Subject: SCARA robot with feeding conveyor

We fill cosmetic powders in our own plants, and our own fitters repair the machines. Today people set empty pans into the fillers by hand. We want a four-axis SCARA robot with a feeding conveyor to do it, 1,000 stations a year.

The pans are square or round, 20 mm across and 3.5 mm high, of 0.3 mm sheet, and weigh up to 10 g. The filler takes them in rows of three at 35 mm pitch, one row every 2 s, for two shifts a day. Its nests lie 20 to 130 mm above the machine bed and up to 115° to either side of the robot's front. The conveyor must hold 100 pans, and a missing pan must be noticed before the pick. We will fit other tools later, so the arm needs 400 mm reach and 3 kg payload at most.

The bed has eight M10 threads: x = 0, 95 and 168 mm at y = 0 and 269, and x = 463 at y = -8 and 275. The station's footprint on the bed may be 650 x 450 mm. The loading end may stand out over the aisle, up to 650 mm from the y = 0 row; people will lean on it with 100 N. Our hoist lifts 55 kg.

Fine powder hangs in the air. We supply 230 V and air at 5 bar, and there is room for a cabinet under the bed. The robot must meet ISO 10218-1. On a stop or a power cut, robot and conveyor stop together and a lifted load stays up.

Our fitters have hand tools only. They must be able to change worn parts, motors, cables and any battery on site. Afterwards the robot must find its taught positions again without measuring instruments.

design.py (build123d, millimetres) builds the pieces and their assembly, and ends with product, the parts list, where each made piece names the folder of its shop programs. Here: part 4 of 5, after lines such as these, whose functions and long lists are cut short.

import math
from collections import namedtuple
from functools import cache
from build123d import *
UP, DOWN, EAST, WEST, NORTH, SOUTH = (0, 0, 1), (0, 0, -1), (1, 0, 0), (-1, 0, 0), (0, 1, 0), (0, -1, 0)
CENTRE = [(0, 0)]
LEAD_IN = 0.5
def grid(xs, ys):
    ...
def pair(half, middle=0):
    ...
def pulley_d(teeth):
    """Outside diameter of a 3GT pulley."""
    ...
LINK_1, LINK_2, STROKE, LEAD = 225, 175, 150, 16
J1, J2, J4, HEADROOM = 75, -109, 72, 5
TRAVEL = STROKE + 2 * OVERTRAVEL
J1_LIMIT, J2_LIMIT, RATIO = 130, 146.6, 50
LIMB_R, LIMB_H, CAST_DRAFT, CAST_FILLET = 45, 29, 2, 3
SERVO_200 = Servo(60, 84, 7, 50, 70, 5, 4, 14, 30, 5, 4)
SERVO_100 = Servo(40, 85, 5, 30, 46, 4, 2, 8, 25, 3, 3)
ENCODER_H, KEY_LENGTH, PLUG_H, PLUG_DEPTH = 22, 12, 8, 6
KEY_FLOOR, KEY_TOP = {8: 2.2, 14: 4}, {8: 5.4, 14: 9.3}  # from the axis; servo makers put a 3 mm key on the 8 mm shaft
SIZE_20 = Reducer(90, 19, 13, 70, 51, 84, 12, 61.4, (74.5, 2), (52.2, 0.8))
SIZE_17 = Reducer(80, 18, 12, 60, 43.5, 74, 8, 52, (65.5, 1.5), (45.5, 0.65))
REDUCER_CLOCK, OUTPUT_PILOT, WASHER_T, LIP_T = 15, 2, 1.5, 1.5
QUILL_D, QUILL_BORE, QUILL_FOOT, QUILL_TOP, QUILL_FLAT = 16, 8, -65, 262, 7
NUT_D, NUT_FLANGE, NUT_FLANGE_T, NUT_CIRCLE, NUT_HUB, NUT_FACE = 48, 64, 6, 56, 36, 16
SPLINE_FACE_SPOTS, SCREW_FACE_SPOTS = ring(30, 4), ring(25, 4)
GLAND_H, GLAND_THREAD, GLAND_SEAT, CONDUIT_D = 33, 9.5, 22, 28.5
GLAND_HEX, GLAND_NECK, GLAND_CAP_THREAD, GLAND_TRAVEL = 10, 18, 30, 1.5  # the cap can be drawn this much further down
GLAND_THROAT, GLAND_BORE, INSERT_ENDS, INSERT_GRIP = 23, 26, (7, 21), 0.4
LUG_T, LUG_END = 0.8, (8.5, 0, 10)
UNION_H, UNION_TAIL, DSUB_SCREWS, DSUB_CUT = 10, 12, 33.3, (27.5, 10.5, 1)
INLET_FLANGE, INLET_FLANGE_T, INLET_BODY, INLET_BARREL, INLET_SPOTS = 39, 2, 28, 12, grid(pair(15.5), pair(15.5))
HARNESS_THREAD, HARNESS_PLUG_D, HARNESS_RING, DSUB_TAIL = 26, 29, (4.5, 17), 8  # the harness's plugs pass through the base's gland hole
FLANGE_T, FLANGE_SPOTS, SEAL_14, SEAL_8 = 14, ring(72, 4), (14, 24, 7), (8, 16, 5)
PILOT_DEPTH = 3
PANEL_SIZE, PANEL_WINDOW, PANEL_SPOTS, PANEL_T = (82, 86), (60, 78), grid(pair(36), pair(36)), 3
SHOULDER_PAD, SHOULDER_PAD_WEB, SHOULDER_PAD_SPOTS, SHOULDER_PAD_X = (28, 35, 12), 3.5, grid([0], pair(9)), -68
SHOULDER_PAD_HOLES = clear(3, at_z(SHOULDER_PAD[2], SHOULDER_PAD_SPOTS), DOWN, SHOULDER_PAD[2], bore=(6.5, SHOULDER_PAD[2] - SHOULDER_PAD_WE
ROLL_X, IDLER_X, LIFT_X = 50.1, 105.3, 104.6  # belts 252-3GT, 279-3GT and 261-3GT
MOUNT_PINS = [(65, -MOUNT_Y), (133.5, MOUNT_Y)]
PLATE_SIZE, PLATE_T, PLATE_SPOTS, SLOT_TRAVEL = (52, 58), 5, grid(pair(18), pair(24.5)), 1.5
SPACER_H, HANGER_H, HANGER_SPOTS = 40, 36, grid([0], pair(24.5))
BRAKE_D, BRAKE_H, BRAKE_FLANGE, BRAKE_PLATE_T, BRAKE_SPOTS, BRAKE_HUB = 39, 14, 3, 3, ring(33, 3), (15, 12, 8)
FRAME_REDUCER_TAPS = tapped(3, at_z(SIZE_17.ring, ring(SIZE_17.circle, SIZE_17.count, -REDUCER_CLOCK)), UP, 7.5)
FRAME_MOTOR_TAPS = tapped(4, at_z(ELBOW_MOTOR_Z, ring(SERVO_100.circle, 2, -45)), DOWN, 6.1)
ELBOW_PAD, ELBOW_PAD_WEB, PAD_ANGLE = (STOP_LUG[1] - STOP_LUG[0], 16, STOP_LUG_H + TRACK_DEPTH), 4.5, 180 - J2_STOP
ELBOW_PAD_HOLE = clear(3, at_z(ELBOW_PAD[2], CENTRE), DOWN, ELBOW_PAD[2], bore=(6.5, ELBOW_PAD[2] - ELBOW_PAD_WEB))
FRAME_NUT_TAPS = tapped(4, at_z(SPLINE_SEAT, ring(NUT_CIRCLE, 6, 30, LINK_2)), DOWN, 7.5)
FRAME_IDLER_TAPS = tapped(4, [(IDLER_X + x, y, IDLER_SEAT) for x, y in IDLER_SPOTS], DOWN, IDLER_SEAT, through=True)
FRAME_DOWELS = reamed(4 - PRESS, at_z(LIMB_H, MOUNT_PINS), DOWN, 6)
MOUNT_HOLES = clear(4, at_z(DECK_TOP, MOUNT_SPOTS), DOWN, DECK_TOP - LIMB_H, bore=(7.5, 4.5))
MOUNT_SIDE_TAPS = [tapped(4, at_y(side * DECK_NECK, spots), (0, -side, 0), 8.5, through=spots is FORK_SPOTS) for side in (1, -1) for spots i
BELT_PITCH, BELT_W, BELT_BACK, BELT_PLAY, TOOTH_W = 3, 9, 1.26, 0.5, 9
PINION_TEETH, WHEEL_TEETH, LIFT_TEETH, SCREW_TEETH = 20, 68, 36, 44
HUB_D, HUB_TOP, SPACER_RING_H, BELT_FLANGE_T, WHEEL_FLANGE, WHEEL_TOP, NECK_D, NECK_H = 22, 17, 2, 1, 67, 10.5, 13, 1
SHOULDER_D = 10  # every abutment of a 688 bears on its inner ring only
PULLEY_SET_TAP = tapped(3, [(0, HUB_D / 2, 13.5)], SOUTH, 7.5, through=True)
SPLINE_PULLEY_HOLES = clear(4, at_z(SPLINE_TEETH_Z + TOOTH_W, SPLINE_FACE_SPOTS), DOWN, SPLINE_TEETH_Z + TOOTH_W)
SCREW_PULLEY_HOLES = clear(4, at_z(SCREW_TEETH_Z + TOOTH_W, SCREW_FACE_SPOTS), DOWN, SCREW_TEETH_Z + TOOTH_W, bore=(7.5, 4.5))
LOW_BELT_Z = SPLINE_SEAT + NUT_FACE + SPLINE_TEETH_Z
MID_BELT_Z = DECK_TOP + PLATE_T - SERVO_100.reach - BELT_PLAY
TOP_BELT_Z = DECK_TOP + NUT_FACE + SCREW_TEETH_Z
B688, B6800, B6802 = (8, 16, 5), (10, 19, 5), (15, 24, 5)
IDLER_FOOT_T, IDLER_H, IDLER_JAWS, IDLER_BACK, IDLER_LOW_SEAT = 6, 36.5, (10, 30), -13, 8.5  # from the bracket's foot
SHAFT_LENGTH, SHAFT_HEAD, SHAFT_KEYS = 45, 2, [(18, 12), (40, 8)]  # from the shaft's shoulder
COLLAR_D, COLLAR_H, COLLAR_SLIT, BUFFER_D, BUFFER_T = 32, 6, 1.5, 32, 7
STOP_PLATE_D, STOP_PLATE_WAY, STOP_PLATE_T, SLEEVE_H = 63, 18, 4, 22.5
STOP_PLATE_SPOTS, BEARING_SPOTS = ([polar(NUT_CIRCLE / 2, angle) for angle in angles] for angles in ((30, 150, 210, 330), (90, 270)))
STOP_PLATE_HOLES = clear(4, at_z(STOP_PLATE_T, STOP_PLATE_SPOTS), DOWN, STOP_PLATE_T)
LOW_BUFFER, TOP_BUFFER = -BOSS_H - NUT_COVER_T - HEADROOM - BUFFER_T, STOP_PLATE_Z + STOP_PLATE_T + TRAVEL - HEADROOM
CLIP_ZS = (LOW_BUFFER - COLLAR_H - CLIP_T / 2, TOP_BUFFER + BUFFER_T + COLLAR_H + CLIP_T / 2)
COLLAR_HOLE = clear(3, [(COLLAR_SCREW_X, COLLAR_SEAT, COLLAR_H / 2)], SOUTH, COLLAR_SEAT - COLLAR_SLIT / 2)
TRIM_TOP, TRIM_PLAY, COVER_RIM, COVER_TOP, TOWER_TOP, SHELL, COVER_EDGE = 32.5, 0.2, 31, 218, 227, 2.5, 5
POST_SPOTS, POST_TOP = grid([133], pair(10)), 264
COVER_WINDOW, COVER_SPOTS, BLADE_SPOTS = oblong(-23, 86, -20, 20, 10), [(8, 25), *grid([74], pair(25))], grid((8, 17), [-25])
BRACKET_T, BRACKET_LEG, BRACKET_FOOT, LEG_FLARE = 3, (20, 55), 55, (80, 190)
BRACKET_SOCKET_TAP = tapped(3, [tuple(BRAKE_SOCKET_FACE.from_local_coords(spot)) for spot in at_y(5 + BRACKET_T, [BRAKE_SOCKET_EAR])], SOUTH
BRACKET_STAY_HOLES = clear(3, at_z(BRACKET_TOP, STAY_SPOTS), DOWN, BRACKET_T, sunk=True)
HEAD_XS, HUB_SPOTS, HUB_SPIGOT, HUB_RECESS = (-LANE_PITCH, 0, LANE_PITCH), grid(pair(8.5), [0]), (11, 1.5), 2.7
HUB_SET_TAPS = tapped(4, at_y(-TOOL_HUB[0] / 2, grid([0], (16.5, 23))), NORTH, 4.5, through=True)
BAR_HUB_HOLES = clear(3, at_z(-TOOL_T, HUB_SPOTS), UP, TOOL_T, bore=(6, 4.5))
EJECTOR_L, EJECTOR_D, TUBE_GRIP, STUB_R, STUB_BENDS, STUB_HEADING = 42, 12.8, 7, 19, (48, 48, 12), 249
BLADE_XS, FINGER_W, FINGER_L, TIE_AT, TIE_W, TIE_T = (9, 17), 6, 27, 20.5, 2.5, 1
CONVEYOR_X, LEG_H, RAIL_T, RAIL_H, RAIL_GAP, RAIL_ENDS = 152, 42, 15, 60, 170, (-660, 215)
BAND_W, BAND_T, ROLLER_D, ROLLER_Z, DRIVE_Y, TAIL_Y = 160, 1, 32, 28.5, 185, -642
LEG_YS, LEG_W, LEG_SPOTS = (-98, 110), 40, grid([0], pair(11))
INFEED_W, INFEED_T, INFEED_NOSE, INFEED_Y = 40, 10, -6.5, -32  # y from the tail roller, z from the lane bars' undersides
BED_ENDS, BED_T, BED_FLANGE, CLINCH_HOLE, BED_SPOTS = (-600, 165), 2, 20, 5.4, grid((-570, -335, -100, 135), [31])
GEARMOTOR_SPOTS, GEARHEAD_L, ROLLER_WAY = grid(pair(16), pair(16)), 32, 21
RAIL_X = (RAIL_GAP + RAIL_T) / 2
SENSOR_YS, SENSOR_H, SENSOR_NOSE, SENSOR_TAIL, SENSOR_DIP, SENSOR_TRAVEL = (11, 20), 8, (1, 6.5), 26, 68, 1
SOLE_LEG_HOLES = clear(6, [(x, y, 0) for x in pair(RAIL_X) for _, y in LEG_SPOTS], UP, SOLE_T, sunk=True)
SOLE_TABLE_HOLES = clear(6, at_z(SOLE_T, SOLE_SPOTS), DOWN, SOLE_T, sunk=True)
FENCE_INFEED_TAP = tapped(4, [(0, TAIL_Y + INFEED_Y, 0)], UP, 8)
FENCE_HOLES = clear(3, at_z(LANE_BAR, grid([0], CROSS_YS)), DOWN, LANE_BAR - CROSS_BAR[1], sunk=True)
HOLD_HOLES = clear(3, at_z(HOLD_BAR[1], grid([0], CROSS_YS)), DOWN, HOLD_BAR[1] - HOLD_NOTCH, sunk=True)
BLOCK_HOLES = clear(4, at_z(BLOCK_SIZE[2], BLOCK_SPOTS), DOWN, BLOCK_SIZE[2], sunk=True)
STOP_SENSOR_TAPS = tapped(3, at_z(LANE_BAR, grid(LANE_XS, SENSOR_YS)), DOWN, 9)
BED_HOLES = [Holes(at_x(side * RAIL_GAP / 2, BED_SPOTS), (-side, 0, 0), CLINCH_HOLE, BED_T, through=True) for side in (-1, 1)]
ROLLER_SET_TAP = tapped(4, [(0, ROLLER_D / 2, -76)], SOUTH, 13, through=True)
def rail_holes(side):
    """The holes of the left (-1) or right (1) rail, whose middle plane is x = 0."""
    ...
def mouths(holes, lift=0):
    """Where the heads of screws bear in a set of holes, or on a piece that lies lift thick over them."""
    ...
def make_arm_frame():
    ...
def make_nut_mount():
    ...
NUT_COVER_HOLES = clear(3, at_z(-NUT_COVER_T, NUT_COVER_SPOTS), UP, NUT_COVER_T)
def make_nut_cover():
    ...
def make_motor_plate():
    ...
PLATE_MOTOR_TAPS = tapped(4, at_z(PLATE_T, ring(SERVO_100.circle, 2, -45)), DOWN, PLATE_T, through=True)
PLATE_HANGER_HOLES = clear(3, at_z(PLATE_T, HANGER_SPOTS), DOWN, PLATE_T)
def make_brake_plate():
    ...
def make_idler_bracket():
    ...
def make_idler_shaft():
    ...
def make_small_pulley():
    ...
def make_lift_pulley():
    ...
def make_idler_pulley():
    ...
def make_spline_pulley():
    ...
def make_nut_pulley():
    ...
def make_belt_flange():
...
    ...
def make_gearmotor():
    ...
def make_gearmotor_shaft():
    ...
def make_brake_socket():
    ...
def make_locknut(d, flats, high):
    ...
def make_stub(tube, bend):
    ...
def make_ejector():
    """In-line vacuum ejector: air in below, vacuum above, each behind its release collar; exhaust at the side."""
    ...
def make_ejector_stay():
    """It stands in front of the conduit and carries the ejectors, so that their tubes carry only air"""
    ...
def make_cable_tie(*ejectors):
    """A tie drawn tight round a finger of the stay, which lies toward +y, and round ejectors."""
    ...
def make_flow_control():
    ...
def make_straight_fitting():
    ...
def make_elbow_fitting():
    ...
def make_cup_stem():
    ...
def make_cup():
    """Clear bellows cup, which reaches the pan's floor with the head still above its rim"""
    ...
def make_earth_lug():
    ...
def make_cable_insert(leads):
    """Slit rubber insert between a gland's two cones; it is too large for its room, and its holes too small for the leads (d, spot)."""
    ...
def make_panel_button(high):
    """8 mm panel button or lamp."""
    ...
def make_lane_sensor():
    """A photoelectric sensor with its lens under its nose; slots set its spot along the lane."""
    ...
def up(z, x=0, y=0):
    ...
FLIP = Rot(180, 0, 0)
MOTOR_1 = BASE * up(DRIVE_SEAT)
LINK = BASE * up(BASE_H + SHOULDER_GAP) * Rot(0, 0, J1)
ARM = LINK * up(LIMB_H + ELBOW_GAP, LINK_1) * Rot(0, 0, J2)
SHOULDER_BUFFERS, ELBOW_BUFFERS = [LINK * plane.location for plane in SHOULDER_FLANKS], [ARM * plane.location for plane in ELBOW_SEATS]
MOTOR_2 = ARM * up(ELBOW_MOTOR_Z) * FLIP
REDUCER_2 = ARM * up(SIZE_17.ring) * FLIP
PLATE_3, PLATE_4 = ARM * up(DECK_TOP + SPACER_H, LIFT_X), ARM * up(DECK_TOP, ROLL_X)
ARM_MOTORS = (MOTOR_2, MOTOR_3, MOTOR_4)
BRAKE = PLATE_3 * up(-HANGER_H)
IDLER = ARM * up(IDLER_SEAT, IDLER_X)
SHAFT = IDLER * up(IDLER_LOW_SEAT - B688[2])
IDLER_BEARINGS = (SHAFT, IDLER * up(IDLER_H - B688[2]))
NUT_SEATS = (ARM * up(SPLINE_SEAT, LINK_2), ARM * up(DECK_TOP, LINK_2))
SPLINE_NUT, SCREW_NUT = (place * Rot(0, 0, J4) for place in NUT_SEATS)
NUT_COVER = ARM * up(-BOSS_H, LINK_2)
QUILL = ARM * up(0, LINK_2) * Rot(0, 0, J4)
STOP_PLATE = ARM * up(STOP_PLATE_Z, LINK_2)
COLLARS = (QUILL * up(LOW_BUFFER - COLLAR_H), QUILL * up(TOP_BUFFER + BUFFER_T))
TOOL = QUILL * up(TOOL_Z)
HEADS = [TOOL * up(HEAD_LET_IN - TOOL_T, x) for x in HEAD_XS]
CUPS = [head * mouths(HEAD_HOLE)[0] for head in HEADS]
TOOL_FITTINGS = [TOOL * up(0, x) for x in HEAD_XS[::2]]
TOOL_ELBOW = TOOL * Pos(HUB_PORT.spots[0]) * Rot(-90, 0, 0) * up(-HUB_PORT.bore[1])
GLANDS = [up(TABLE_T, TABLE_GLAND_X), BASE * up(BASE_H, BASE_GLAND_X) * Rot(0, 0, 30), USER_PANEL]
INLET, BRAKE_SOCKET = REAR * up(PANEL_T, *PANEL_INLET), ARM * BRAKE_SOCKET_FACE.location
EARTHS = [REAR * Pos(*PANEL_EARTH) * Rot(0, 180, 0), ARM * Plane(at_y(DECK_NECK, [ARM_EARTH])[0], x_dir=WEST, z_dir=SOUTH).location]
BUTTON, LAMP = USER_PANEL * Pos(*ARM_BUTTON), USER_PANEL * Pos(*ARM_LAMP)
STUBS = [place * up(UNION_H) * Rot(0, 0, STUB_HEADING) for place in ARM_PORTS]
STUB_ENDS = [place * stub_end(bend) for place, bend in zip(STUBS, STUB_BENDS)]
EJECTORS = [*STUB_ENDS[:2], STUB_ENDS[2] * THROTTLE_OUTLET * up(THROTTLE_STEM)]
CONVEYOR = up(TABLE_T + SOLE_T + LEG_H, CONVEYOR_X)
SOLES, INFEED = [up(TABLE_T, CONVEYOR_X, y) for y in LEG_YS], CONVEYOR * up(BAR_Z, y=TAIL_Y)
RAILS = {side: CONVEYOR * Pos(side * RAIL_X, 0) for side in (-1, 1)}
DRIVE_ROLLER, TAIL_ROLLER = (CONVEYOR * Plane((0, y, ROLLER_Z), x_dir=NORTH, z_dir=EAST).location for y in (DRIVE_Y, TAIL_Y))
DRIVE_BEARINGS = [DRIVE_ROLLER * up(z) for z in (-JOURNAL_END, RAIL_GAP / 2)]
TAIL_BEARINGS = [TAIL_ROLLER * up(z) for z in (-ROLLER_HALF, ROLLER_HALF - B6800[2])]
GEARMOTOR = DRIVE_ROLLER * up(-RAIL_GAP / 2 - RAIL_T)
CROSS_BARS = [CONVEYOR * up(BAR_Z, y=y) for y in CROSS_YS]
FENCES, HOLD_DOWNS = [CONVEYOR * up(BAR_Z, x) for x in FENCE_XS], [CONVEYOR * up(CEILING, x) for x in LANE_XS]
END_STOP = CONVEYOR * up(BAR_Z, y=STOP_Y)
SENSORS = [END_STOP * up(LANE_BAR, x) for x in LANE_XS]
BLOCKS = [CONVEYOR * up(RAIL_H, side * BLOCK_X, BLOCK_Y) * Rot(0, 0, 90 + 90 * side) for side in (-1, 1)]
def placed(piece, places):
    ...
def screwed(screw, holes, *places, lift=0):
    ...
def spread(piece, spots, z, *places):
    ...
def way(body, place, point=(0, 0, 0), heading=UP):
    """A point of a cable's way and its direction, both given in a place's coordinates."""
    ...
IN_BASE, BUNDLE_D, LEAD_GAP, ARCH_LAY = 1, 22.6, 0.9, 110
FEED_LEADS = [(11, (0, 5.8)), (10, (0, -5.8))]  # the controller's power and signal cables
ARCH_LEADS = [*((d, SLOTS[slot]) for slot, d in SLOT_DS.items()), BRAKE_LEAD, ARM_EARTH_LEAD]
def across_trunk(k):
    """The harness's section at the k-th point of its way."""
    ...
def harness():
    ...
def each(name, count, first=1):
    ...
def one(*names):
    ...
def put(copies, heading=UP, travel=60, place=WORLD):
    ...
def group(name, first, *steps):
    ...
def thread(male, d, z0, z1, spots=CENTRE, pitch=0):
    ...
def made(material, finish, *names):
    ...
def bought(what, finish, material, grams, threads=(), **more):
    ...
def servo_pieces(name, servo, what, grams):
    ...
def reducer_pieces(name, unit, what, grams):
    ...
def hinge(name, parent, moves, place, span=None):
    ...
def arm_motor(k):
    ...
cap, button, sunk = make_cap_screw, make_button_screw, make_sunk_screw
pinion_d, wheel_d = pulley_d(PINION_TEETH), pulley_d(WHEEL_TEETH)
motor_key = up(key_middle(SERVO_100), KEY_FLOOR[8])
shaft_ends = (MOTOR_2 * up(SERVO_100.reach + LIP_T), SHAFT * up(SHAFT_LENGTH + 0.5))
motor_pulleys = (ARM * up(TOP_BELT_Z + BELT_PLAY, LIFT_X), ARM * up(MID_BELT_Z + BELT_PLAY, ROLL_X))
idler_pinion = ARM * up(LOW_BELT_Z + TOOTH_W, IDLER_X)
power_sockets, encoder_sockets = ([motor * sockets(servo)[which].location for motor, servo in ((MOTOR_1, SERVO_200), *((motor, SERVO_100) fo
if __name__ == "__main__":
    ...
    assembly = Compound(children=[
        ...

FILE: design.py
        *placed(make_stop_buffer(SHOULDER_PAD, SHOULDER_PAD_HOLES), SHOULDER_BUFFERS),  # Shoulder stop buffer
        *screwed(button(3, 10), SHOULDER_PAD_HOLES, *SHOULDER_BUFFERS),  # Shoulder stop screw
        *placed(make_stop_buffer(ELBOW_PAD, ELBOW_PAD_HOLE), ELBOW_BUFFERS),  # Elbow stop buffer
        *screwed(button(3, 10), ELBOW_PAD_HOLE, *ELBOW_BUFFERS),  # Elbow stop screw

        ARM * make_arm_frame(),  # Arm frame-1
        *placed(make_servo_stator(SERVO_100), ARM_MOTORS),  # Arm motor stator
        *placed(make_servo_rotor(SERVO_100), ARM_MOTORS),  # Arm motor rotor
        *placed(make_servo_encoder(SERVO_100), ARM_MOTORS),  # Arm motor encoder
        *screwed(cap(4, 10), FRAME_MOTOR_TAPS, ARM, lift=SERVO_100.flange),  # Arm motor screw
        *screwed(cap(4, 10), PLATE_MOTOR_TAPS, PLATE_3, PLATE_4, lift=SERVO_100.flange),  # Arm motor screw
        *placed(make_key(3, KEY_LENGTH), [*(motor * motor_key for motor in ARM_MOTORS), SHAFT * up(SHAFT_KEYS[0][0], KEY_FLOOR[8])]),  # Shaft key
        *placed(make_plug(POWER_PLUG), power_sockets),  # Motor plug
        *placed(make_plug(ENCODER_PLUG), encoder_sockets),  # Encoder plug
        MOTOR_2 * up(PILOT_DEPTH + LEAD_IN) * make_lip_seal(*SEAL_8),  # Elbow shaft seal-1
        REDUCER_2 * make_wave_generator(SIZE_17, SERVO_100),  # Elbow wave generator-1
        *placed(make_ring(3.2, 12, WASHER_T), shaft_ends),  # End washer
        *spread(cap(3, 8), CENTRE, WASHER_T, *shaft_ends),  # End screw
        REDUCER_2 * make_flexspline(SIZE_17),  # Elbow flexspline-1
        REDUCER_2 * Rot(0, 0, J2) * make_circular_spline(SIZE_17),  # Elbow circular spline-1
        REDUCER_2 * up(0.4 * SIZE_17.seal[1]) * make_o_ring(*SIZE_17.seal),  # Elbow flange O-ring-1
        REDUCER_2 * up(SIZE_17.height - 0.4 * SIZE_17.out_seal[1]) * make_o_ring(*SIZE_17.out_seal),  # Elbow output O-ring-1
        *screwed(cap(3, 18), FRAME_REDUCER_TAPS, ARM, lift=SIZE_17.ring),  # Elbow reducer screw

        *placed(make_nut_bearing(), NUT_SEATS),  # Nut bearing
        *screwed(cap(4, 12), FRAME_NUT_TAPS, ARM, lift=NUT_FLANGE_T),  # Nut bearing screw
        *spread(cap(4, 12), BEARING_SPOTS, NUT_FLANGE_T, NUT_SEATS[1]),  # Nut bearing screw
        *spread(make_ring(4.3, 7, SLEEVE_H), STOP_PLATE_SPOTS, -SLEEVE_H, STOP_PLATE),  # Stop sleeve
        STOP_PLATE * make_stop_plate(),  # Stop plate-1
        *screwed(cap(4, 40), STOP_PLATE_HOLES, STOP_PLATE),  # Stop plate screw
        SPLINE_NUT * make_quill_nut(50, SPLINE_FACE_SPOTS, SPLINE_TRACKS),  # Spline nut-1
        SCREW_NUT * make_quill_nut(40, SCREW_FACE_SPOTS),  # Ball nut-1
        SPLINE_NUT * up(NUT_FACE) * make_spline_pulley(),  # Spline pulley-1
        *screwed(cap(4, 12), SPLINE_PULLEY_HOLES, SPLINE_NUT * up(NUT_FACE)),  # Spline pulley screw
        SCREW_NUT * up(NUT_FACE) * make_nut_pulley(),  # Nut pulley-1
        *screwed(cap(4, 12), SCREW_PULLEY_HOLES, SCREW_NUT * up(NUT_FACE)),  # Nut pulley screw
        IDLER * make_idler_bracket(),  # Idler bracket-1
        *screwed(cap(4, 12), FRAME_IDLER_TAPS, ARM, lift=IDLER_FOOT_T),  # Idler screw
        SHAFT * make_idler_shaft(),  # Idler shaft-1
        *placed(make_inner_ring(*B688), IDLER_BEARINGS),  # Idler bearing inner
        *placed(make_outer_ring(*B688), IDLER_BEARINGS),  # Idler bearing outer
        *placed(make_small_pulley(), (idler_pinion * FLIP, motor_pulleys[1])),  # Small pulley
        idler_pinion * up(NECK_H) * make_belt_flange(),  # Belt flange-1
        *placed(make_ring(8.1, SHOULDER_D, SPACER_RING_H), (SHAFT * up(B688[2]), idler_pinion * up(NECK_H + BELT_FLANGE_T))),  # Spacer ring
        SHAFT * up(SHAFT_KEYS[1][0], KEY_FLOOR[8]) * make_key(3, SHAFT_KEYS[1][1]),  # Short key-1
        ARM * up(MID_BELT_Z, IDLER_X) * make_idler_pulley(),  # Idler pulley-1
        motor_pulleys[0] * make_lift_pulley(),  # Lift pulley-1
        *screwed(make_set_screw(3, 6), PULLEY_SET_TAP, idler_pinion * FLIP, *motor_pulleys, lift=-1),  # Pulley set screw
        ARM * up(MID_BELT_Z + BELT_PLAY / 2, ROLL_X) * make_belt(pinion_d, wheel_d, IDLER_X - ROLL_X),  # First roll belt-1
        ARM * up(LOW_BELT_Z + BELT_PLAY / 2, IDLER_X) * make_belt(pinion_d, wheel_d, LINK_2 - IDLER_X),  # Second roll belt-1
        ARM * up(TOP_BELT_Z + BELT_PLAY / 2, LIFT_X) * make_belt(pulley_d(LIFT_TEETH), pulley_d(SCREW_TEETH), LINK_2 - LIFT_X),  # Lift belt-1
        *spread(make_dowel(4, 12), MOUNT_PINS, LIMB_H - FRAME_DOWELS.depth, ARM),  # Mount dowel
        ARM * make_nut_mount(),  # Nut mount-1
        *screwed(cap(4, 40), MOUNT_HOLES, ARM),  # Mount screw
        *spread(make_spacer(4, 8, SPACER_H, 8), PLATE_SPOTS, -SPACER_H, PLATE_3),  # Plate spacer
        *placed(make_motor_plate(), (PLATE_3, PLATE_4)),  # Motor plate
        *spread(cap(4, 12), PLATE_SPOTS, PLATE_T, PLATE_3, PLATE_4),  # Plate screw
        BRAKE * make_brake_plate(),  # Brake plate-1
        *spread(make_spacer(3, 5.5, HANGER_H, BRAKE_PLATE_T), HANGER_SPOTS, 0, BRAKE),  # Brake spacer
        *screwed(cap(3, 10), PLATE_HANGER_HOLES, PLATE_3),  # Spacer screw
        BRAKE * make_brake_body(),  # Brake body-1
        BRAKE * make_brake_disc(),  # Brake disc-1
        *spread(cap(3, 6), BRAKE_SPOTS, BRAKE_FLANGE, BRAKE),  # Brake screw
        NUT_COVER * make_nut_cover(),  # Nut cover-1
        *screwed(button(3, 10), NUT_COVER_HOLES, NUT_COVER),  # Nut cover screw
        QUILL * make_quill(),  # Quill-1
        *placed(make_ring(QUILL_D - 0.5, BUFFER_D, BUFFER_T), (QUILL * up(LOW_BUFFER), QUILL * up(TOP_BUFFER))),  # Stroke buffer
        *placed(make_stroke_collar(), COLLARS),  # Stroke collar
        *screwed(cap(3, 12), COLLAR_HOLE, *COLLARS),  # Collar screw
        *placed(make_circlip(), [QUILL * up(z) for z in CLIP_ZS]),  # Collar circlip

        ARM * make_harness_bracket(),  # Harness bracket-1
        ARM * make_harness_stay(),  # Harness stay-1
        *[screw for taps in MOUNT_SIDE_TAPS for screw in screwed(button(4, 10), taps, ARM, lift=BRACKET_T)],  # Bracket screw
        *screwed(sunk(3, 6), BRACKET_STAY_HOLES, ARM),  # Stay screw
        *placed(sunk(4, 10), [place * up(-sheet) * FLIP for place, sheet in zip(EARTHS, (PANEL_T, BRACKET_T))]),  # Earth screw
        *placed(make_earth_lug(), EARTHS),  # Earth lug
        *spread(make_nylon_insert_nut(), CENTRE, LUG_T, *EARTHS),  # Earth nut
        BRAKE_SOCKET * make_brake_socket(),  # Brake socket-1
        ARM * mouths(BRACKET_SOCKET_TAP, -BRACKET_T - 2)[0] * FLIP * button(3, 5),  # Connector screw-5
        BRAKE_SOCKET * make_plug(BRAKE_PLUG),  # Brake plug-1
        GLANDS[0] * make_cable_insert(FEED_LEADS),  # Feed cord grip-1
        *placed(make_cable_insert(ARCH_LEADS), (across_trunk(IN_BASE + 1) * up(GLAND_THREAD), across_trunk(-1) * up(-GLAND_THREAD - sum(INSERT_ENDS)))),  # Harness cord grip
        BUTTON * make_panel_button(7),  # Brake button-1
        LAMP * make_panel_button(5),  # Status lamp-1
        *spread(make_locknut(8, 10, 2), CENTRE, -BRACKET_T, BUTTON, LAMP),  # Button nut
        ARM * make_cover_trim(),  # Cover trim-1
        ARM * make_arm_cover(),  # Arm cover-1
        *spread(button(3, 6), COVER_SPOTS, COVER_TOP, ARM),  # Cover screw
        ARM * make_quill_hood(),  # Quill hood-1
        ARM * make_cap(),  # Cap-1
        *placed(make_tapping_screw(), [ARM * up(POST_TOP - SHELL, *spot) * FLIP for spot in POST_SPOTS]),  # Cap screw
        *placed(make_stub(6, STUB_BENDS[0]), STUBS[:2]),  # Ejector tube
        STUBS[2] * make_stub(4, STUB_BENDS[2]),  # Flow control tube-1
        STUB_ENDS[2] * make_flow_control(),  # Flow control-1
        *placed(make_ejector(), EJECTORS),  # Ejector
        ARM * make_ejector_stay(),  # Ejector stay-1
        *spread(button(3, 10), BLADE_SPOTS, COVER_TOP + BRACKET_T, ARM),  # Ejector stay screw
        EJECTORS[0] * up(TIE_AT) * make_cable_tie(EJECTORS[1], EJECTORS[0]),  # Lower cable tie-1
        EJECTORS[2] * up(TIE_AT) * Rot(0, 0, 180) * make_cable_tie(EJECTORS[2]),  # Upper cable tie-1

        TOOL * make_tool_hub(),  # Tool hub-1
        *screwed(make_set_screw(4, 5), HUB_SET_TAPS, TOOL),  # Hub set screw
        TOOL * up(0.6 - HUB_RECESS) * make_o_ring(8, 1.5),  # Hub O-ring-1
        TOOL * make_tool_bar(),  # Tool bar-1
        *screwed(cap(3, 12), BAR_HUB_HOLES, TOOL),  # Tool screw
        *placed(make_suction_head(), HEADS),  # Suction head
        *placed(make_cup_stem(), CUPS),  # Cup stem
        *placed(make_cup(), CUPS),  # Suction cup
        *screwed(make_set_screw(3, 5), HEAD_SET_TAP, *HEADS, lift=-0.5),  # Head set screw
        *placed(make_straight_fitting(), TOOL_FITTINGS),  # Straight fitting
        TOOL_ELBOW * make_elbow_fitting(),  # Banjo fitting-1

        *spread(make_conveyor_leg(), grid(pair(RAIL_X), LEG_YS), -LEG_H, CONVEYOR),  # Conveyor leg
        *placed(make_conveyor_foot(), SOLES),  # Conveyor foot
        *screwed(sunk(6, 60), SOLE_LEG_HOLES, *SOLES),  # Leg screw
        *screwed(sunk(6, 20), SOLE_TABLE_HOLES, *SOLES),  # Conveyor screw
        RAILS[-1] * make_left_rail(),  # Left rail-1
        RAILS[1] * make_right_rail(),  # Right rail-1
        *[screw for side, rail in RAILS.items() for screw in screwed(button(4, 8), rail_holes(side)["top"], rail)],  # Rail top screw
        *[screw for side, rail in RAILS.items() for kind in ("bed", "cross bar") for screw in screwed(sunk(4, 20), rail_holes(side)[kind], rail)],  # Rail screw
        CONVEYOR * make_slider_bed(),  # Slider bed-1
        *placed(make_clinch_nut(), [CONVEYOR * mouth * FLIP for holes in BED_HOLES for mouth in mouths(holes, -BED_T)]),  # Bed nut
        DRIVE_ROLLER * make_drive_roller(),  # Drive roller-1
        *placed(make_inner_ring(*B6802), DRIVE_BEARINGS),  # Drive bearing inner
        *placed(make_outer_ring(*B6802), DRIVE_BEARINGS),  # Drive bearing outer
        *screwed(make_set_screw(4, 12), ROLLER_SET_TAP, DRIVE_ROLLER, lift=-0.5),  # Roller set screw
        GEARMOTOR * make_gearmotor(),  # Gearmotor-1
        GEARMOTOR * make_gearmotor_shaft(),  # Gearmotor shaft-1
        *screwed(cap(3, 40), rail_holes(-1)["gearmotor"], RAILS[-1], lift=GEARHEAD_L),  # Gearmotor screw
        TAIL_ROLLER * make_tail_roller(),  # Tail roller-1
        TAIL_ROLLER * make_tail_axle(),  # Tail axle-1
        *placed(make_inner_ring(*B6800), TAIL_BEARINGS),  # Tail bearing inner
        *placed(make_outer_ring(*B6800), TAIL_BEARINGS),  # Tail bearing outer
        *[screw for side, rail in RAILS.items() for screw in screwed(cap(4, 25), rail_holes(side)["take-up"], rail)],  # Take-up screw
        TAIL_ROLLER * up(-BAND_W / 2) * make_belt(ROLLER_D, ROLLER_D, DRIVE_Y - TAIL_Y, BAND_T, BAND_W),  # Conveyor belt-1
        *placed(make_cross_bar(), CROSS_BARS),  # Cross bar
        *placed(make_lane_bar(), FENCES),  # Lane bar
        *placed(make_hold_down_bar(), HOLD_DOWNS),  # Hold-down bar
        *screwed(sunk(3, 12), FENCE_HOLES, *FENCES),  # Lane screw
        *screwed(sunk(3, 10), HOLD_HOLES, *HOLD_DOWNS),  # Hold-down screw
        INFEED * make_infeed_plate(),  # Infeed plate-1
        *screwed(cap(4, 16), FENCE_INFEED_TAP, *FENCES, lift=INFEED_T),  # Infeed screw
        END_STOP * make_end_stop(),  # End stop-1

        *placed(make_corner_block(), BLOCKS),  # Corner block
        *screwed(sunk(4, 12), BLOCK_HOLES, *BLOCKS),  # Block screw
        *placed(make_lane_sensor(), SENSORS),  # Lane sensor
        *screwed(cap(3, 12), STOP_SENSOR_TAPS, END_STOP, lift=SENSOR_H - 3.5),  # Sensor screw
    ])

    quill_set = "ball screw spline 16 x 16, hollow shaft, with rotary ball nut and rotary spline nut"
    brake = "spring-applied brake 24 V 7 W, 0.32 N m"
    gearmotor = "DC gear motor 24 V 15 W, 100 rpm, 1 N m"
    cup = "bellows suction cup 12 mm, 4 mm stroke, on an M5 stem with thread sealant"
    drive_bearing, tail_bearing = "sealed ball bearing 6802-2RS, 15 x 24 x 5", "sealed ball bearing 6800-2RS, 10 x 19 x 5"
    standard = {
        "ISO4762 M3x6": ["Brake screw"], "ISO4762 M3x8": ["End screw"], "ISO4762 M3x10": ["Spacer screw"], "ISO4762 M3x12": ["Collar screw", "Tool screw", "Sensor screw"],
        "ISO4762 M3x16": ["Switch screw"], "ISO4762 M3x18": ["Elbow reducer screw"], "ISO4762 M3x20": ["Shoulder reducer screw"], "ISO4762 M3x25": ["Valve screw"],
        "ISO4762 M3x30": ["Link screw"], "ISO4762 M3x40": ["Gearmotor screw"], "ISO4762 M4x10": ["Shoulder end screw", "Arm motor screw"],
        "ISO4762 M4x12": ["Nut bearing screw", "Spline pulley screw", "Idler screw", "Plate screw", "Nut pulley screw"], "ISO4762 M4x16": ["Flange screw", "Infeed screw"], "ISO4762 M4x25": ["Take-up screw", "Hand valve screw"],
        "ISO4762 M4x40": ["Mount screw", "Stop plate screw"], "ISO4762 M5x14": ["Shoulder motor screw"], "ISO4762 M8x20": ["Foot screw"],
        "ISO7380 M3x4": ["Socket screw"], "ISO7380 M3x5": ["Holder screw", "Connector screw"], "ISO7380 M3x6": ["Board screw", "Cover screw"], "ISO7380 M4x8": ["Panel screw", "Rail top screw"],
        "ISO7380 M3x10": ["Shoulder stop screw", "Elbow stop screw", "Nut cover screw", "Ejector stay screw"],
        "ISO7380 M4x10": ["Bracket screw"], "ISO10642 M4x10": ["Earth screw"], "ISO10642 M3x6": ["Stay screw"], "ISO10642 M4x12": ["Block screw"], "ISO10642 M3x10": ["Hold-down screw"],
        "ISO10642 M3x12": ["Lane screw"], "ISO10642 M4x20": ["Rail screw"], "ISO10642 M6x20": ["Conveyor screw"], "ISO10642 M6x60": ["Leg screw"], "ISO10642 M8x20": ["Riser screw"],
        "ISO4026 M3x5": ["Head set screw"], "ISO4026 M3x6": ["Pulley set screw"], "ISO4026 M4x5": ["Hub set screw"], "ISO4026 M4x12": ["Roller set screw"], "TAPPING 2.9x9.5": ["Cap screw"],
        "ISO2338 6x16": ["Base dowel"], "ISO2338 4x12": ["Mount dowel", "Flange dowel"], "STANDOFF M3x8": ["Board standoff"], "ISO10511 M4": ["Earth nut"],
        "BEARING 688": ["Idler bearing inner", "Idler bearing outer"],
        "ORING 74.5x2": ["Shoulder flange O-ring"], "ORING 52.2x0.8": ["Shoulder output O-ring"], "ORING 65.5x1.5": ["Elbow flange O-ring"],
        "ORING 45.5x0.65": ["Elbow output O-ring"], "ORING 8x1.5": ["Hub O-ring"]}

    product = {
        "name": "SCARA robot with suction tool and feeding conveyor",
        "yearly": 1000,
        "pieces": {
            **made("aluminium A356", "#b9bbc0 paint", "Base", "Inner link", "Arm frame"),
            **made("aluminium 6061-T6", "aluminium", "Nut mount", "Idler bracket", "Small pulley", "Lift pulley", "Idler pulley", "Spline pulley", "Nut pulley",
                   "Tool hub", "Tool bar", "Suction head", "Left rail", "Right rail", "Conveyor leg", "Lane bar", "Hold-down bar", "Cross bar", "End stop", "Corner block",
                   "Conveyor foot", "Infeed plate"),
            **made("mild steel S235", "#8d979c paint", "Table plate"),
            **made("mild steel S235", "black paint", "Riser", "Connector panel", "Ejector stay"),
            **made("mild steel S235", "zinc steel", "Battery cover", "Motor plate", "Brake plate", "Harness bracket", "Harness stay", "Drive roller", "Tail roller"),
            **made("steel C45", "blackened steel", "Stroke collar", "Idler shaft", "Tail axle", "Nut cover", "Motor flange"),
            **made("wear steel 450 HB", "blackened steel", "Stop plate"),
            **made("stainless steel 304", "stainless steel", "Slider bed", "Belt flange"),
            **made("ABS", "white plastic", "Arm cover", "Quill hood"),
            **made("ABS", "#1c8fd0 plastic", "Cap", "Cover trim"),
            **made("FR4", "green plastic", "Battery board"),
            **{name: {"bought": what} for what, names in standard.items() for name in names},
            **servo_pieces("Shoulder motor", SERVO_200, "AC servo motor 220 V 200 W, 0.64 N m, 6000 rpm at most, with absolute encoder", (650, 220, 60)),
            **servo_pieces("Arm motor", SERVO_100, "AC servo motor 220 V 100 W, 0.32 N m, 6000 rpm at most, with absolute encoder", (350, 110, 40)),
            **reducer_pieces("Shoulder", SIZE_20, "strain wave reducer size 20, 50:1, with crossed roller bearing and a keyed 14 mm bore with an end lip", (230, 220, 80)),
            **reducer_pieces("Elbow", SIZE_17, "strain wave reducer size 17, 50:1, with crossed roller bearing and a keyed 8 mm bore with an end lip", (195, 160, 65)),
            "Quill": bought(quill_set, "steel", "hardened steel", 358),
            "Nut bearing": bought(quill_set, "steel", "hardened steel", 150),
            "Spline nut": bought(quill_set, "steel", "hardened steel", 180, thread(False, 4, NUT_FACE, NUT_FACE - 7, SPLINE_FACE_SPOTS)),
            "Ball nut": bought(quill_set, "steel", "hardened steel", 160, thread(False, 4, NUT_FACE, NUT_FACE - 7, SCREW_FACE_SPOTS)),
            "Brake body": bought(brake, "blackened steel", "steel", 85),
            "Brake disc": bought(brake, "dark grey plastic", "friction lining", 3),
            "Gearmotor": bought(gearmotor, "black paint", "steel", 520),
            "Gearmotor shaft": bought(gearmotor, "steel", "steel", 20),
            "Drive bearing inner": bought(drive_bearing, "steel", "hardened steel", 2),
            "Drive bearing outer": bought(drive_bearing, "steel", "hardened steel", 5),
            "Tail bearing inner": bought(tail_bearing, "steel", "hardened steel", 1.5),
            "Tail bearing outer": bought(tail_bearing, "steel", "hardened steel", 4),
            "Bed nut": bought("CLINCH M4", "stainless steel", "hardened stainless steel", 0.6),  # the kind made for stainless sheet
            "First roll belt": bought("timing belt 252-3GT-9", "black rubber", "rubber CR", 6),
            "Second roll belt": bought("timing belt 279-3GT-9", "black rubber", "rubber CR", 6.5),
            "Lift belt": bought("timing belt 261-3GT-9", "black rubber", "rubber CR", 6),
            "Conveyor belt": bought("endless PU conveyor belt 160 x 1755 x 1", "#35634f rubber", "TPU", 320),
            "Shoulder shaft seal": bought("shaft seal DIN 3760 14 x 24 x 7", "black rubber", "rubber NBR", 4),
            "Elbow shaft seal": bought("shaft seal 8 x 16 x 5", "black rubber", "rubber NBR", 2),
            "Shoulder key": bought("parallel key DIN 6885 A 5 x 5 x 12", "steel", "steel", 2),
            "Shaft key": bought("parallel key DIN 6885 A 3 x 3 x 12", "steel", "steel", 0.8),
            "Short key": bought("parallel key DIN 6885 A 3 x 3 x 8", "steel", "steel", 0.5),
            "Shoulder end washer": bought("shaft end washer 4.3 x 20 x 1.5", "steel", "steel", 3.5),
            "End washer": bought("shaft end washer 3.2 x 12 x 1.5", "steel", "steel", 1.2),
            "Spacer ring": bought("bearing spacer ring 8 x 10 x 2", "steel", "steel", 0.4),
            "Elbow stop buffer": bought("urethane bumper block 35 x 16 x 7, 95 Shore A, with a counterbored hole", "black rubber", "TPU", 4.5),
            "Shoulder stop buffer": bought("urethane bumper block 28 x 35 x 12, 95 Shore A, with two counterbored holes", "black rubber", "TPU", 13),
            "Stroke buffer": bought("urethane washer 15.5 x 32 x 7, 90 Shore A", "black rubber", "TPU", 5.2),
            "Collar circlip": bought("circlip DIN 471 16 x 1", "blackened steel", "spring steel", 0.8, flexible=True),
            "Stop sleeve": bought("spacer sleeve 4.3 x 7 x 22.5", "zinc steel", "steel", 4.3),
            "Plate spacer": bought("aluminium hexagon spacer M4 x 40, 8 across, male and female", "aluminium", "aluminium", 6, thread(True, 4, 0, -8) + thread(False, 4, SPACER_H, SPACER_H - 10)),
            "Brake spacer": bought("hexagon spacer M3 x 36, male and female, 3 mm stud", "zinc steel", "steel", 7, thread(True, 3, 0, -BRAKE_PLATE_T) + thread(False, 3, HANGER_H, HANGER_H - 7.5)),
            "Motor plug": bought("keyed 4-pole servo power plug, 250 V 7.5 A", "black plastic", "PA6", 3),
            "Encoder plug": bought("keyed 7-pole encoder plug, 30 V 1 A", "grey plastic", "PA6", 2),
            "User plug": bought("keyed 15-pole header plug, 50 V 1 A", "grey plastic", "PA6", 3),
            "Harness plug": bought("keyed circular plug M26 x 1, 41 poles, 250 V 7.5 A", "black paint", "aluminium", 20, thread(False, HARNESS_THREAD, -HARNESS_RING[0], -GLAND_THREAD, pitch=1)),
            "Robot socket": bought("keyed circular feed-through socket M32, 41 poles, 250 V 7.5 A, leading earth", "black paint", "aluminium", 45,
                                   thread(True, 32, INLET_BARREL, INLET_FLANGE_T) + thread(True, HARNESS_THREAD, -PANEL_T, -GLAND_THREAD, pitch=1)),
            "Robot plug": bought("keyed circular plug M32, 41 poles, 250 V 7.5 A, with a backshell for 28.5 mm conduit", "black paint", "aluminium", 60, thread(False, 32, 4, INLET_BARREL)),
            "Brake socket": bought("keyed 4-pole socket with mounting ear, 50 V 3 A", "black plastic", "PA6", 2),
            "Brake plug": bought("keyed 4-pole latching plug, 50 V 3 A", "black plastic", "PA6", 3),
            "Conduit gland": bought("conduit gland M32 x 1.5 with strain relief", "black plastic", "PA6", 12,
                                    thread(True, 32, 0, -GLAND_THREAD) + thread(True, GLAND_CAP_THREAD, GLAND_HEX, GLAND_NECK, pitch=1)),
            "Gland cap": bought("compression cap M30 x 1 with a swivel for 28.5 mm corrugated conduit", "black plastic", "PA6", 7,
                                thread(False, GLAND_CAP_THREAD, GLAND_HEX + GLAND_TRAVEL, GLAND_NECK + GLAND_TRAVEL, pitch=1)),
            "Feed cord grip": bought("slit multi-hole strain relief insert for an M32 gland, 2 leads", "black rubber", "rubber NBR", 6.5),
            "Harness cord grip": bought("slit multi-hole strain relief insert for an M32 gland, 12 leads", "black rubber", "rubber NBR", 6.5),
            "Earth lug": bought("serrated earth ring terminal M4, bent 90 degrees", "zinc steel", "copper", 1.2),
            "Supply branch": bought("plug-in Y piece, 6 mm stem, 6 and 4 mm sockets", "black plastic", "PBT-GF30", 5),
            "Gland nut": bought("locknut M32 x 1.5", "black plastic", "PA6", 3, thread(False, 32, 0, -6)),
            "Cable bush": bought("push-in cable bush for a 22 mm hole", "black rubber", "rubber EPDM", 2),
            "Large union": bought("push-in bulkhead union 6 mm, M12 x 1", "chrome", "brass", 16, thread(True, 12, 0, -UNION_TAIL, pitch=1)),
            "Large union nut": bought("locknut M12 x 1", "chrome", "brass", 1.5, thread(False, 12, 0, -3, pitch=1)),
            "Small union": bought("push-in bulkhead union 4 mm, M10 x 1", "chrome", "brass", 12, thread(True, 10, 0, -UNION_TAIL, pitch=1)),
            "Small union nut": bought("locknut M10 x 1", "chrome", "brass", 1.2, thread(False, 10, 0, -3, pitch=1)),
            "User socket": bought("D-sub socket DA-15 with a header behind it", "dark grey plastic", "PBT-GF30", 9),
            "Brake button": bought("panel push button 8 mm, 24 V 1 A", "dark grey plastic", "brass", 5, thread(True, 8, 0, -8, pitch=0.75)),
            "Status lamp": bought("panel LED lamp 8 mm, 24 V 0.4 W", "orange plastic", "PC", 3, thread(True, 8, 0, -8, pitch=0.75)),
            "Button nut": bought("locknut M8 x 0.75", "chrome", "brass", 0.6, thread(False, 8, 0, -2, pitch=0.75)),
            "Cell holder": bought("AA cell holder with leads", "black plastic", "PP", 5),
            "Lithium cell": bought("primary lithium cell ER14505, 3.6 V", "green plastic", "steel", 18),
            "Solenoid valve": bought("normally open 3/2 solenoid valve 24 V 2.5 W on a three-outlet base", "dark grey paint", "aluminium", 120),
            "Hand valve": bought("venting 3/2 hand valve with 6 mm push-in ports", "black plastic", "PBT-GF30", 30),
            "Pressure switch": bought("pressure switch 24 V 1 W", "#28486e plastic", "PBT-GF30", 15),
            "Ejector": bought("in-line vacuum ejector, 0.7 mm nozzle", "#1b1e2c plastic", "PBT-GF30", 7),
            "Flow control": bought("push-in flow control 4 mm with a 6 mm stem", "black plastic", "PBT-GF30", 9),
            "Lower cable tie": bought("cable tie 2.5 x 140", "black plastic", "PA6", 0.3, flexible=True),
            "Upper cable tie": bought("cable tie 2.5 x 100", "black plastic", "PA6", 0.2, flexible=True),
            "Ejector tube": bought("PU air tube 6 x 4", "#e4e4e8 plastic", "TPU", 0.6),
            "Flow control tube": bought("PU air tube 4 x 2.5", "#e4e4e8 plastic", "TPU", 0.3),
            "Straight fitting": bought("push-in fitting 4 mm, M5 with gasket", "chrome", "brass", 4, thread(True, 5, 0, -3.5)),
            "Banjo fitting": bought("push-in banjo fitting 4 mm, M5 with gasket", "chrome", "brass", 6, thread(True, 5, 0, -3.5)),
            "Cup stem": bought(cup, "chrome", "brass", 2.5, thread(True, 5, 0, -12)),
            "Suction cup": bought(cup, "clear", "silicone", 0.4),
            "Lane sensor": bought("photoelectric sensor 24 V 0.5 W, convergent beam, 1 mm spot at 16 mm", "grey plastic", "PBT-GF30", 6),
        },
        "bodies": {
            "frame": one("Table plate"),
            "shoulder rotor": one("Shoulder motor rotor", "Shoulder key", "Shoulder wave generator", "Shoulder end washer", "Shoulder end screw"),
            "link": one("Inner link", "Shoulder circular spline", "Shoulder output O-ring", "Elbow circular spline", "Elbow output O-ring")
                    + each("Link screw", 24) + each("Shoulder stop buffer", 2) + each("Shoulder stop screw", 4),
            "arm": one("Arm frame", "Elbow shaft seal", "Elbow flexspline", "Elbow flange O-ring", "Idler bracket", "First roll belt", "Second roll belt", "Lift belt", "Nut mount",
                       "Brake plate", "Brake body", "Nut cover", "Harness bracket", "Brake button", "Status lamp", "Cover trim", "Arm cover", "Quill hood", "Cap", "Flow control tube",
                       "Flow control", "Conduit gland-3", "Gland nut", "Small union-2", "Small union nut-2", "User socket-2", "Harness stay", "Harness cord grip-2",
                       "Earth screw-2", "Earth lug-2", "Earth nut-2", "Stop plate", "Brake socket", "Brake plug", "Connector screw-5", "Gland cap-3", "User plug-2",
                       "Ejector stay", "Lower cable tie", "Upper cable tie")
                   + [copy for kind in (("Elbow stop buffer", 2), ("Arm motor stator", 3), ("Arm motor encoder", 3), ("Arm motor screw", 6), ("Motor plug", 3, 2), ("Elbow reducer screw", 8),
                                        ("Nut bearing", 2), ("Nut bearing screw", 8), ("Idler screw", 4), ("Idler bearing outer", 2), ("Mount dowel", 2), ("Mount screw", 6), ("Plate spacer", 4),
                                        ("Motor plate", 2), ("Plate screw", 8), ("Brake spacer", 2), ("Spacer screw", 2), ("Brake screw", 3), ("Nut cover screw", 3), ("Bracket screw", 8),
                                        ("Button nut", 2), ("Cover screw", 3), ("Cap screw", 2), ("Ejector tube", 2), ("Ejector", 3), ("Large union", 2, 3), ("Large union nut", 2, 3),
                                        ("Socket screw", 2, 3), ("Stay screw", 2), ("Stop sleeve", 4), ("Stop plate screw", 4),
                                        ("Encoder plug", 3, 2), ("Elbow stop screw", 2), ("Ejector stay screw", 2)) for copy in each(*kind)],
            "elbow rotor": one("Arm motor rotor", "Shaft key", "Elbow wave generator", "End washer", "End screw"),
            "lift rotor": one("Arm motor rotor-2", "Shaft key-2", "Lift pulley", "Pulley set screw-2", "Brake disc"),
            "roll rotor": one("Arm motor rotor-3", "Shaft key-3", "Small pulley-2", "Pulley set screw-3"),
            "idler": one("Idler shaft", "Shaft key-4", "Short key", "Small pulley", "Pulley set screw", "Belt flange", "Idler pulley", "End washer-2", "End screw-2") + each("Idler bearing inner", 2) + each("Spacer ring", 2),
            "spline nut": one("Spline nut", "Spline pulley") + each("Spline pulley screw", 4),
            "ball nut": one("Ball nut", "Nut pulley") + each("Nut pulley screw", 4),
            "quill": one("Quill", "Tool hub", "Hub O-ring", "Tool bar", "Banjo fitting")
                     + [copy for kind in (("Stroke buffer", 2), ("Stroke collar", 2), ("Collar screw", 2), ("Hub set screw", 2), ("Tool screw", 2), ("Straight fitting", 2),
                                          ("Collar circlip", 2), ("Head set screw", 3), ("Suction head", 3), ("Cup stem", 3), ("Suction cup", 3)) for copy in each(*kind)],
            "drive roller": one("Drive roller", "Roller set screw", "Gearmotor shaft") + each("Drive bearing inner", 2),
            "tail roller": one("Tail roller") + each("Tail bearing outer", 2),
        },
        # Screws in the reducers and the stops, and all that turn or ride on the quill, take medium threadlocker.
        "joins": [
            *([*one(a, b), "press"] for a, b in (
                ("Cable bush", "Table plate"), ("Shoulder shaft seal", "Motor flange"), ("Elbow shaft seal", "Arm frame"),
                ("Feed cord grip", "Conduit gland-1"), ("Harness cord grip-1", "Conduit gland-2"), ("Harness cord grip-2", "Conduit gland-3"))),
            *([copy, host, "press"] for name, count, host in (
                ("Base dowel", 2, "Riser-1"), ("Mount dowel", 2, "Arm frame-1"), ("Stroke buffer", 2, "Quill-1"), ("Idler bearing outer", 2, "Idler bracket-1"),
                ("Flange dowel", 1, "Base-1"), ("Drive bearing inner", 2, "Drive roller-1"), ("Tail bearing outer", 2, "Tail roller-1"),
                ("Board standoff", 2, "Battery cover-1"), ("Bed nut", 8, "Slider bed-1"))  # these two clinch themselves into the sheet
              for copy in each(name, count)),
            # Tubes and stems are held by the toothed collets of their push-in sockets
            *([*one(a, b), "press"] for a, b in (
                ("Ejector tube-1", "Large union-3"), ("Ejector tube-2", "Large union-4"), ("Ejector tube-1", "Ejector-1"), ("Ejector tube-2", "Ejector-2"),
                ("Flow control tube", "Small union-2"), ("Flow control tube", "Flow control"), ("Flow control", "Ejector-3"), ("Supply branch", "Solenoid valve"))),
            *([*one(tie, held), "tie"] for tie, copies in (("Lower cable tie", ("Ejector stay", "Ejector-1", "Ejector-2")), ("Upper cable tie", ("Ejector stay", "Ejector-3"))) for held in copies),
            # Plugs latch in their sockets
            ["Brake plug-1", "Brake socket-1", "press"], *([f"User plug-{k}", f"User socket-{k}", "press"] for k in (1, 2)),
            *([copy, host, "press"] for name, part in (("Motor plug", "stator"), ("Encoder plug", "encoder"))
              for copy, host in zip(each(name, 4), one(f"Shoulder motor {part}") + each(f"Arm motor {part}", 3))),
            *([copy, "Quill-1", "clamp"] for copy in each("Stroke collar", 2) + each("Collar circlip", 2)), ["Lithium cell-1", "Cell holder-1", "snap"],
        ],
        # The ranges are the robot's own. Over the conveyor the controller's work space, not the buffer, ends the lift.
        "joints": [
            hinge("shoulder", "frame", "link", LINK, pair(J1_LIMIT, -J1)),
            hinge("elbow", "link", "arm", ARM, pair(J2_LIMIT, -J2)),
            hinge("roll", "arm", "spline nut", SPLINE_NUT, pair(360, -J4)),
            {**hinge("lift", "spline nut", "quill", QUILL, (HEADROOM - TRAVEL, HEADROOM)), "type": "slide"},
            hinge("shoulder rotor", "frame", "shoulder rotor", MOTOR_1),
            hinge("elbow rotor", "arm", "elbow rotor", MOTOR_2 * FLIP),
            hinge("ball nut", "arm", "ball nut", SCREW_NUT),
            hinge("lift rotor", "arm", "lift rotor", PLATE_3),
            hinge("idler", "arm", "idler", SHAFT),
            hinge("roll rotor", "arm", "roll rotor", PLATE_4),
            hinge("conveyor", "frame", "drive roller", DRIVE_ROLLER * FLIP),  # forward carries the pans to the end stop
            hinge("tail roller", "frame", "tail roller", TAIL_ROLLER * FLIP),
        ],
        "stops": [{"joint": "lift", "at": HEADROOM, "between": ["Stroke buffer-1", "Nut cover-1"]},
                  {"joint": "lift", "at": HEADROOM - TRAVEL, "between": ["Stroke buffer-2", "Stop plate-1"]}],
        "couples": [
            {"follows": "shoulder rotor", "drive": "shoulder", "ratio": RATIO + 1, "between": one("Shoulder wave generator", "Shoulder circular spline"), "unit": True},
            {"follows": "elbow rotor", "drive": "elbow", "ratio": -RATIO - 1, "between": one("Elbow wave generator", "Elbow flexspline"), "unit": True},
            {"follows": "ball nut", "drive": "lift", "ratio": -360 / LEAD, "between": one("Ball nut", "Quill"), "unit": True},  # it also turns 1:1 with the roll
            {"follows": "lift rotor", "drive": "ball nut", "between": one("Lift pulley", "Nut pulley"), "belt": "Lift belt-1"},
            {"follows": "idler", "drive": "roll", "between": one("Small pulley", "Spline pulley"), "belt": "Second roll belt-1"},
            {"follows": "roll rotor", "drive": "idler", "between": one("Small pulley-2", "Idler pulley"), "belt": "First roll belt-1"},
            {"follows": "tail roller", "drive": "conveyor", "between": one("Tail roller", "Drive roller"), "belt": "Conveyor belt-1"},
        ],
        "drives": [
            {"joint": "shoulder", "by": one("Shoulder motor stator", "Shoulder motor rotor"), "rated": 17, "peak": 38, "speed": 500},
            {"joint": "elbow", "by": arm_motor(1)[:2], "rated": 11, "peak": 22, "speed": 600},
            {"joint": "lift", "by": arm_motor(2)[:2], "rated": 120, "peak": 360, "speed": 1250, "brake": True, "with": "roll"},
            {"joint": "roll", "by": arm_motor(3)[:2], "rated": 3.2, "peak": 6, "speed": 1875},  # the drive's current limit spares the second belt's teeth
            {"joint": "conveyor", "by": one("Gearmotor", "Gearmotor shaft"), "rated": 1, "peak": 2.5, "speed": 600},
        ],
        "tools": [{"on": "Tool hub-1", "at": tuple(CUPS[1].position), "payload_kg": 3}],
        # The controller stands in a cabinet under the table: 230 V AC 3 A in through a 6 A breaker, four servo drives, a 24 V supply fused at 3 A,
        # and the two-channel stop circuit, whose safety relay cuts the drives' power, the gearmotor's 24 V and the brake's output, so that robot and belt stop
        # and the brake closes. The stop buttons are on the cabinet and its pendant
        # Its power and signal cables rise through the lower conduit to one keyed plug on the base, 7.5 A a pole: 16 poles for motors, 20 for encoders, 3 for the brake, 2 for earth.
        # The socket is a feed-through, and the harness plugs into its back. Power, encoder, brake and user plugs each have a shape of their own.
        # Drive 1, 220 V 1.6 A (4.7 A peak): shoulder motor; 4 x 0.5 mm2 power lead (three phases and earth) and encoder lead, from the harness plug to the motor's plugs.
        # Drives 2 to 4, 220 V 0.9 A (2.7 A peak): elbow, lift and roll motors; the same two leads each, through the upper conduit.
        # Earth: one lead to the connector panel's earth screw, and one to the harness bracket's; the castings are bonded through bare faces and their screws.
        # 5 V 0.2 A from each drive: its absolute encoder. 3.6 V 0.2 mA from the cell, through the board's diode and 100 ohm: the encoders' turn counters; 0.1 F bridges a change of cell.
        # The cell's lead has a JST XH plug and the encoders' have JST PH, so that neither enters the other's socket.
        # 24 V 0.3 A brake output: lift brake and lamp, by the plug on the harness bracket. The release button feeds the brake from the steady 24 V pole of that plug.
        # 24 V outputs: gearmotor 0.9 A, behind the safety relay; valve 0.1 A. 24 V inputs: three lane sensors, supply pressure switch. Their leads pass the table's bush.
        # User lines: a 15-core lead from socket to socket. Air, 5 bar: supply, hand valve, Y piece, solenoid valve, three tubes through the robot, ejectors, heads.
        # Both conduits are corrugated
        "cables": harness(),
        "order": [
            {"put": one("Table plate")}, put("Cable bush"), put("Conduit gland-1"), put("Feed cord grip"), put("Gland cap-1"),
            put("Hand valve"), put(each("Hand valve screw", 2)),
            group("riser", one("Riser"), put(each("Base dowel", 2)), put("Solenoid valve", SOUTH), put(each("Valve screw", 2), SOUTH),
                  put("Pressure switch", SOUTH), put(each("Switch screw", 2), SOUTH), {"put": one("Supply branch"), "path": [(0, 20, 0), (-120, 0, 0)]}),
            put("@riser"), put(each("Riser screw", 4), DOWN),

            group("shoulder drive", one("Motor flange"), put("Shoulder shaft seal", DOWN),
                  put(one("Shoulder motor stator", "Shoulder motor rotor", "Shoulder motor encoder"), DOWN), put(each("Shoulder motor screw", 4), DOWN, 110),
                  put("Shoulder key", EAST), put("Shoulder wave generator"), put("Shoulder end washer"), put("Shoulder end screw")),
            group("battery", one("Battery cover"), put(each("Board standoff", 2), NORTH), put("Battery board", SOUTH), put(each("Board screw", 2), SOUTH),
                  put("Cell holder", SOUTH), put(each("Holder screw", 2), SOUTH), put("Lithium cell", SOUTH)),
            group("base", one("Base"), put("Flange dowel"), put("@shoulder drive", UP, 130), put(each("Flange screw", 4), DOWN, 130),
                  # The base's bore centres the reducer over the flange before it is screwed down.
                  put("Shoulder flange O-ring"), put(one("Shoulder flexspline", "Shoulder circular spline")), put(each("Shoulder reducer screw", 12)), put("Shoulder output O-ring")),
            put("@base"), put(each("Foot screw", 4), UP, 160),

            group("tail roller", one("Tail roller"), put(one("Tail bearing inner", "Tail bearing outer"), WEST), put("Tail axle", EAST, 200),
                  put(["Tail bearing inner-2", "Tail bearing outer-2"], EAST)),
            group("drive roller", one("Drive roller"), put(one("Drive bearing inner", "Drive bearing outer"), WEST), put(["Drive bearing inner-2", "Drive bearing outer-2"], EAST)),
            group("end stop", one("End stop"), put(each("Corner block", 2)), put(each("Block screw", 2, 3) + each("Block screw", 2, 7)), put(each("Lane sensor", 3)), put(each("Sensor screw", 6))),
            group("bed", one("Slider bed"), *({"put": each("Bed nut", 4, first), "path": [(x, 0, 0), (0, 0, -30)]} for first, x in ((1, 10), (5, -10)))),
            group("conveyor", one("Left rail"), put("@bed", EAST), put(each("Cross bar", 2), EAST), put(each("Rail screw", 6), WEST),
                  put("@drive roller", EAST, 200), put(one("Gearmotor", "Gearmotor shaft"), WEST), put(each("Gearmotor screw", 4), WEST, 110), put("Roller set screw"),
                  put("@tail roller", EAST, 200), put("Conveyor belt", EAST, 200), put("Right rail", EAST), put(each("Rail screw", 6, 7), EAST), put(each("Take-up screw", 2), SOUTH),
                  put(each("Lane bar", 4)), put(each("Lane screw", 8)), put(each("Hold-down bar", 3)), put(each("Hold-down screw", 6)),
                  put("@end stop"), put(each("Block screw", 2) + each("Block screw", 2, 5)), put(each("Rail top screw", 2)), put("Infeed plate", SOUTH), put(each("Infeed screw", 4), DOWN),
                  put(each("Conveyor leg", 4), DOWN), put(each("Conveyor foot", 2), DOWN), put(each("Leg screw", 8), DOWN, 80)),
            put("@conveyor", UP, 260), put(each("Conveyor screw", 4), UP, 260),

            group("idler pinion", one("Small pulley"), put("Second roll belt"), put("Belt flange")),
            group("idler shaft", one("Idler shaft"), put(one("Idler bearing inner", "Idler bearing outer")), put("Spacer ring-1"), put("Shaft key-4", EAST, place=ARM)),
            group("idler", one("Idler bracket"), put("@idler pinion", EAST, place=ARM), put("@idler shaft", DOWN), put("Spacer ring-2"),
                  put(["Idler bearing inner-2", "Idler bearing outer-2"]), put("Pulley set screw", SOUTH, place=ARM), put("Short key", EAST, place=ARM)),
            group("roll motor", ["Motor plate-2"], put(arm_motor(3)), put(each("Arm motor screw", 2, 5), UP, 110), put("Shaft key-3", EAST, place=ARM),
                  put("Small pulley-2", DOWN), put("Pulley set screw-3", NORTH, place=ARM)),
            group("brake", one("Brake plate"), put(each("Brake spacer", 2)), put(one("Brake body", "Brake disc")), put(each("Brake screw", 3))),
            group("lift motor", one("Motor plate"), put(arm_motor(2)), put(each("Arm motor screw", 2, 3), UP, 110), put("Shaft key-2", EAST, place=ARM),
                  put("Lift pulley", DOWN), put("Pulley set screw-2", NORTH, place=ARM), put("Lift belt", DOWN), put("@brake", DOWN), put(each("Spacer screw", 2), UP, 110)),
            group("user panel", one("Harness bracket"), put("User socket-2"), put(each("Socket screw", 2, 3)), put("Conduit gland-3"), put("Gland nut", DOWN, 170),
                  *(step for part, nut in (("Large union-3", "Large union nut-3"), ("Large union-4", "Large union nut-4"), ("Small union-2", "Small union nut-2"),
                                           ("Brake button", "Button nut-1"), ("Status lamp", "Button nut-2")) for step in (put(part), put(nut, DOWN, 170))),
                  put("Harness cord grip-2"), put("Gland cap-3"), put("User plug-2", DOWN, 170),
                  put("Earth screw-2", NORTH, place=ARM), put("Earth lug-2", SOUTH, 80, ARM), put("Earth nut-2", SOUTH, 80, ARM),
                  put("Brake socket", SOUTH, 80, ARM), put("Connector screw-5", SOUTH, 80, ARM), put("Brake plug", WEST, 80, ARM)),
            group("cover", one("Arm cover"), put("Quill hood"), put("Cap"), put(each("Cap screw", 2), DOWN, 250)),
            group("arm", one("Arm frame"), put("Elbow shaft seal"), put(arm_motor(1)), put(each("Arm motor screw", 2), UP, 110),
                  {"put": one("Shaft key"), "path": [tuple(Vector(way("", ARM, heading=EAST)[2]) * 10), (0, 0, -40)]},
                  put("Elbow wave generator", DOWN), put("End washer", DOWN), put("End screw", DOWN), put("Elbow flange O-ring", DOWN),
                  put(one("Elbow flexspline", "Elbow circular spline"), DOWN), put(each("Elbow reducer screw", 8), DOWN),
                  put(each("Elbow stop buffer", 2), DOWN), put(each("Elbow stop screw", 2), DOWN),
                  put(one("Nut bearing", "Spline nut"), UP, 130), put(each("Nut bearing screw", 6)), put("Spline pulley"), put(each("Spline pulley screw", 4)),
                  put("@idler"), put(each("Idler screw", 4)), put("Idler pulley"), put("End washer-2"), put("End screw-2"), put("First roll belt"),
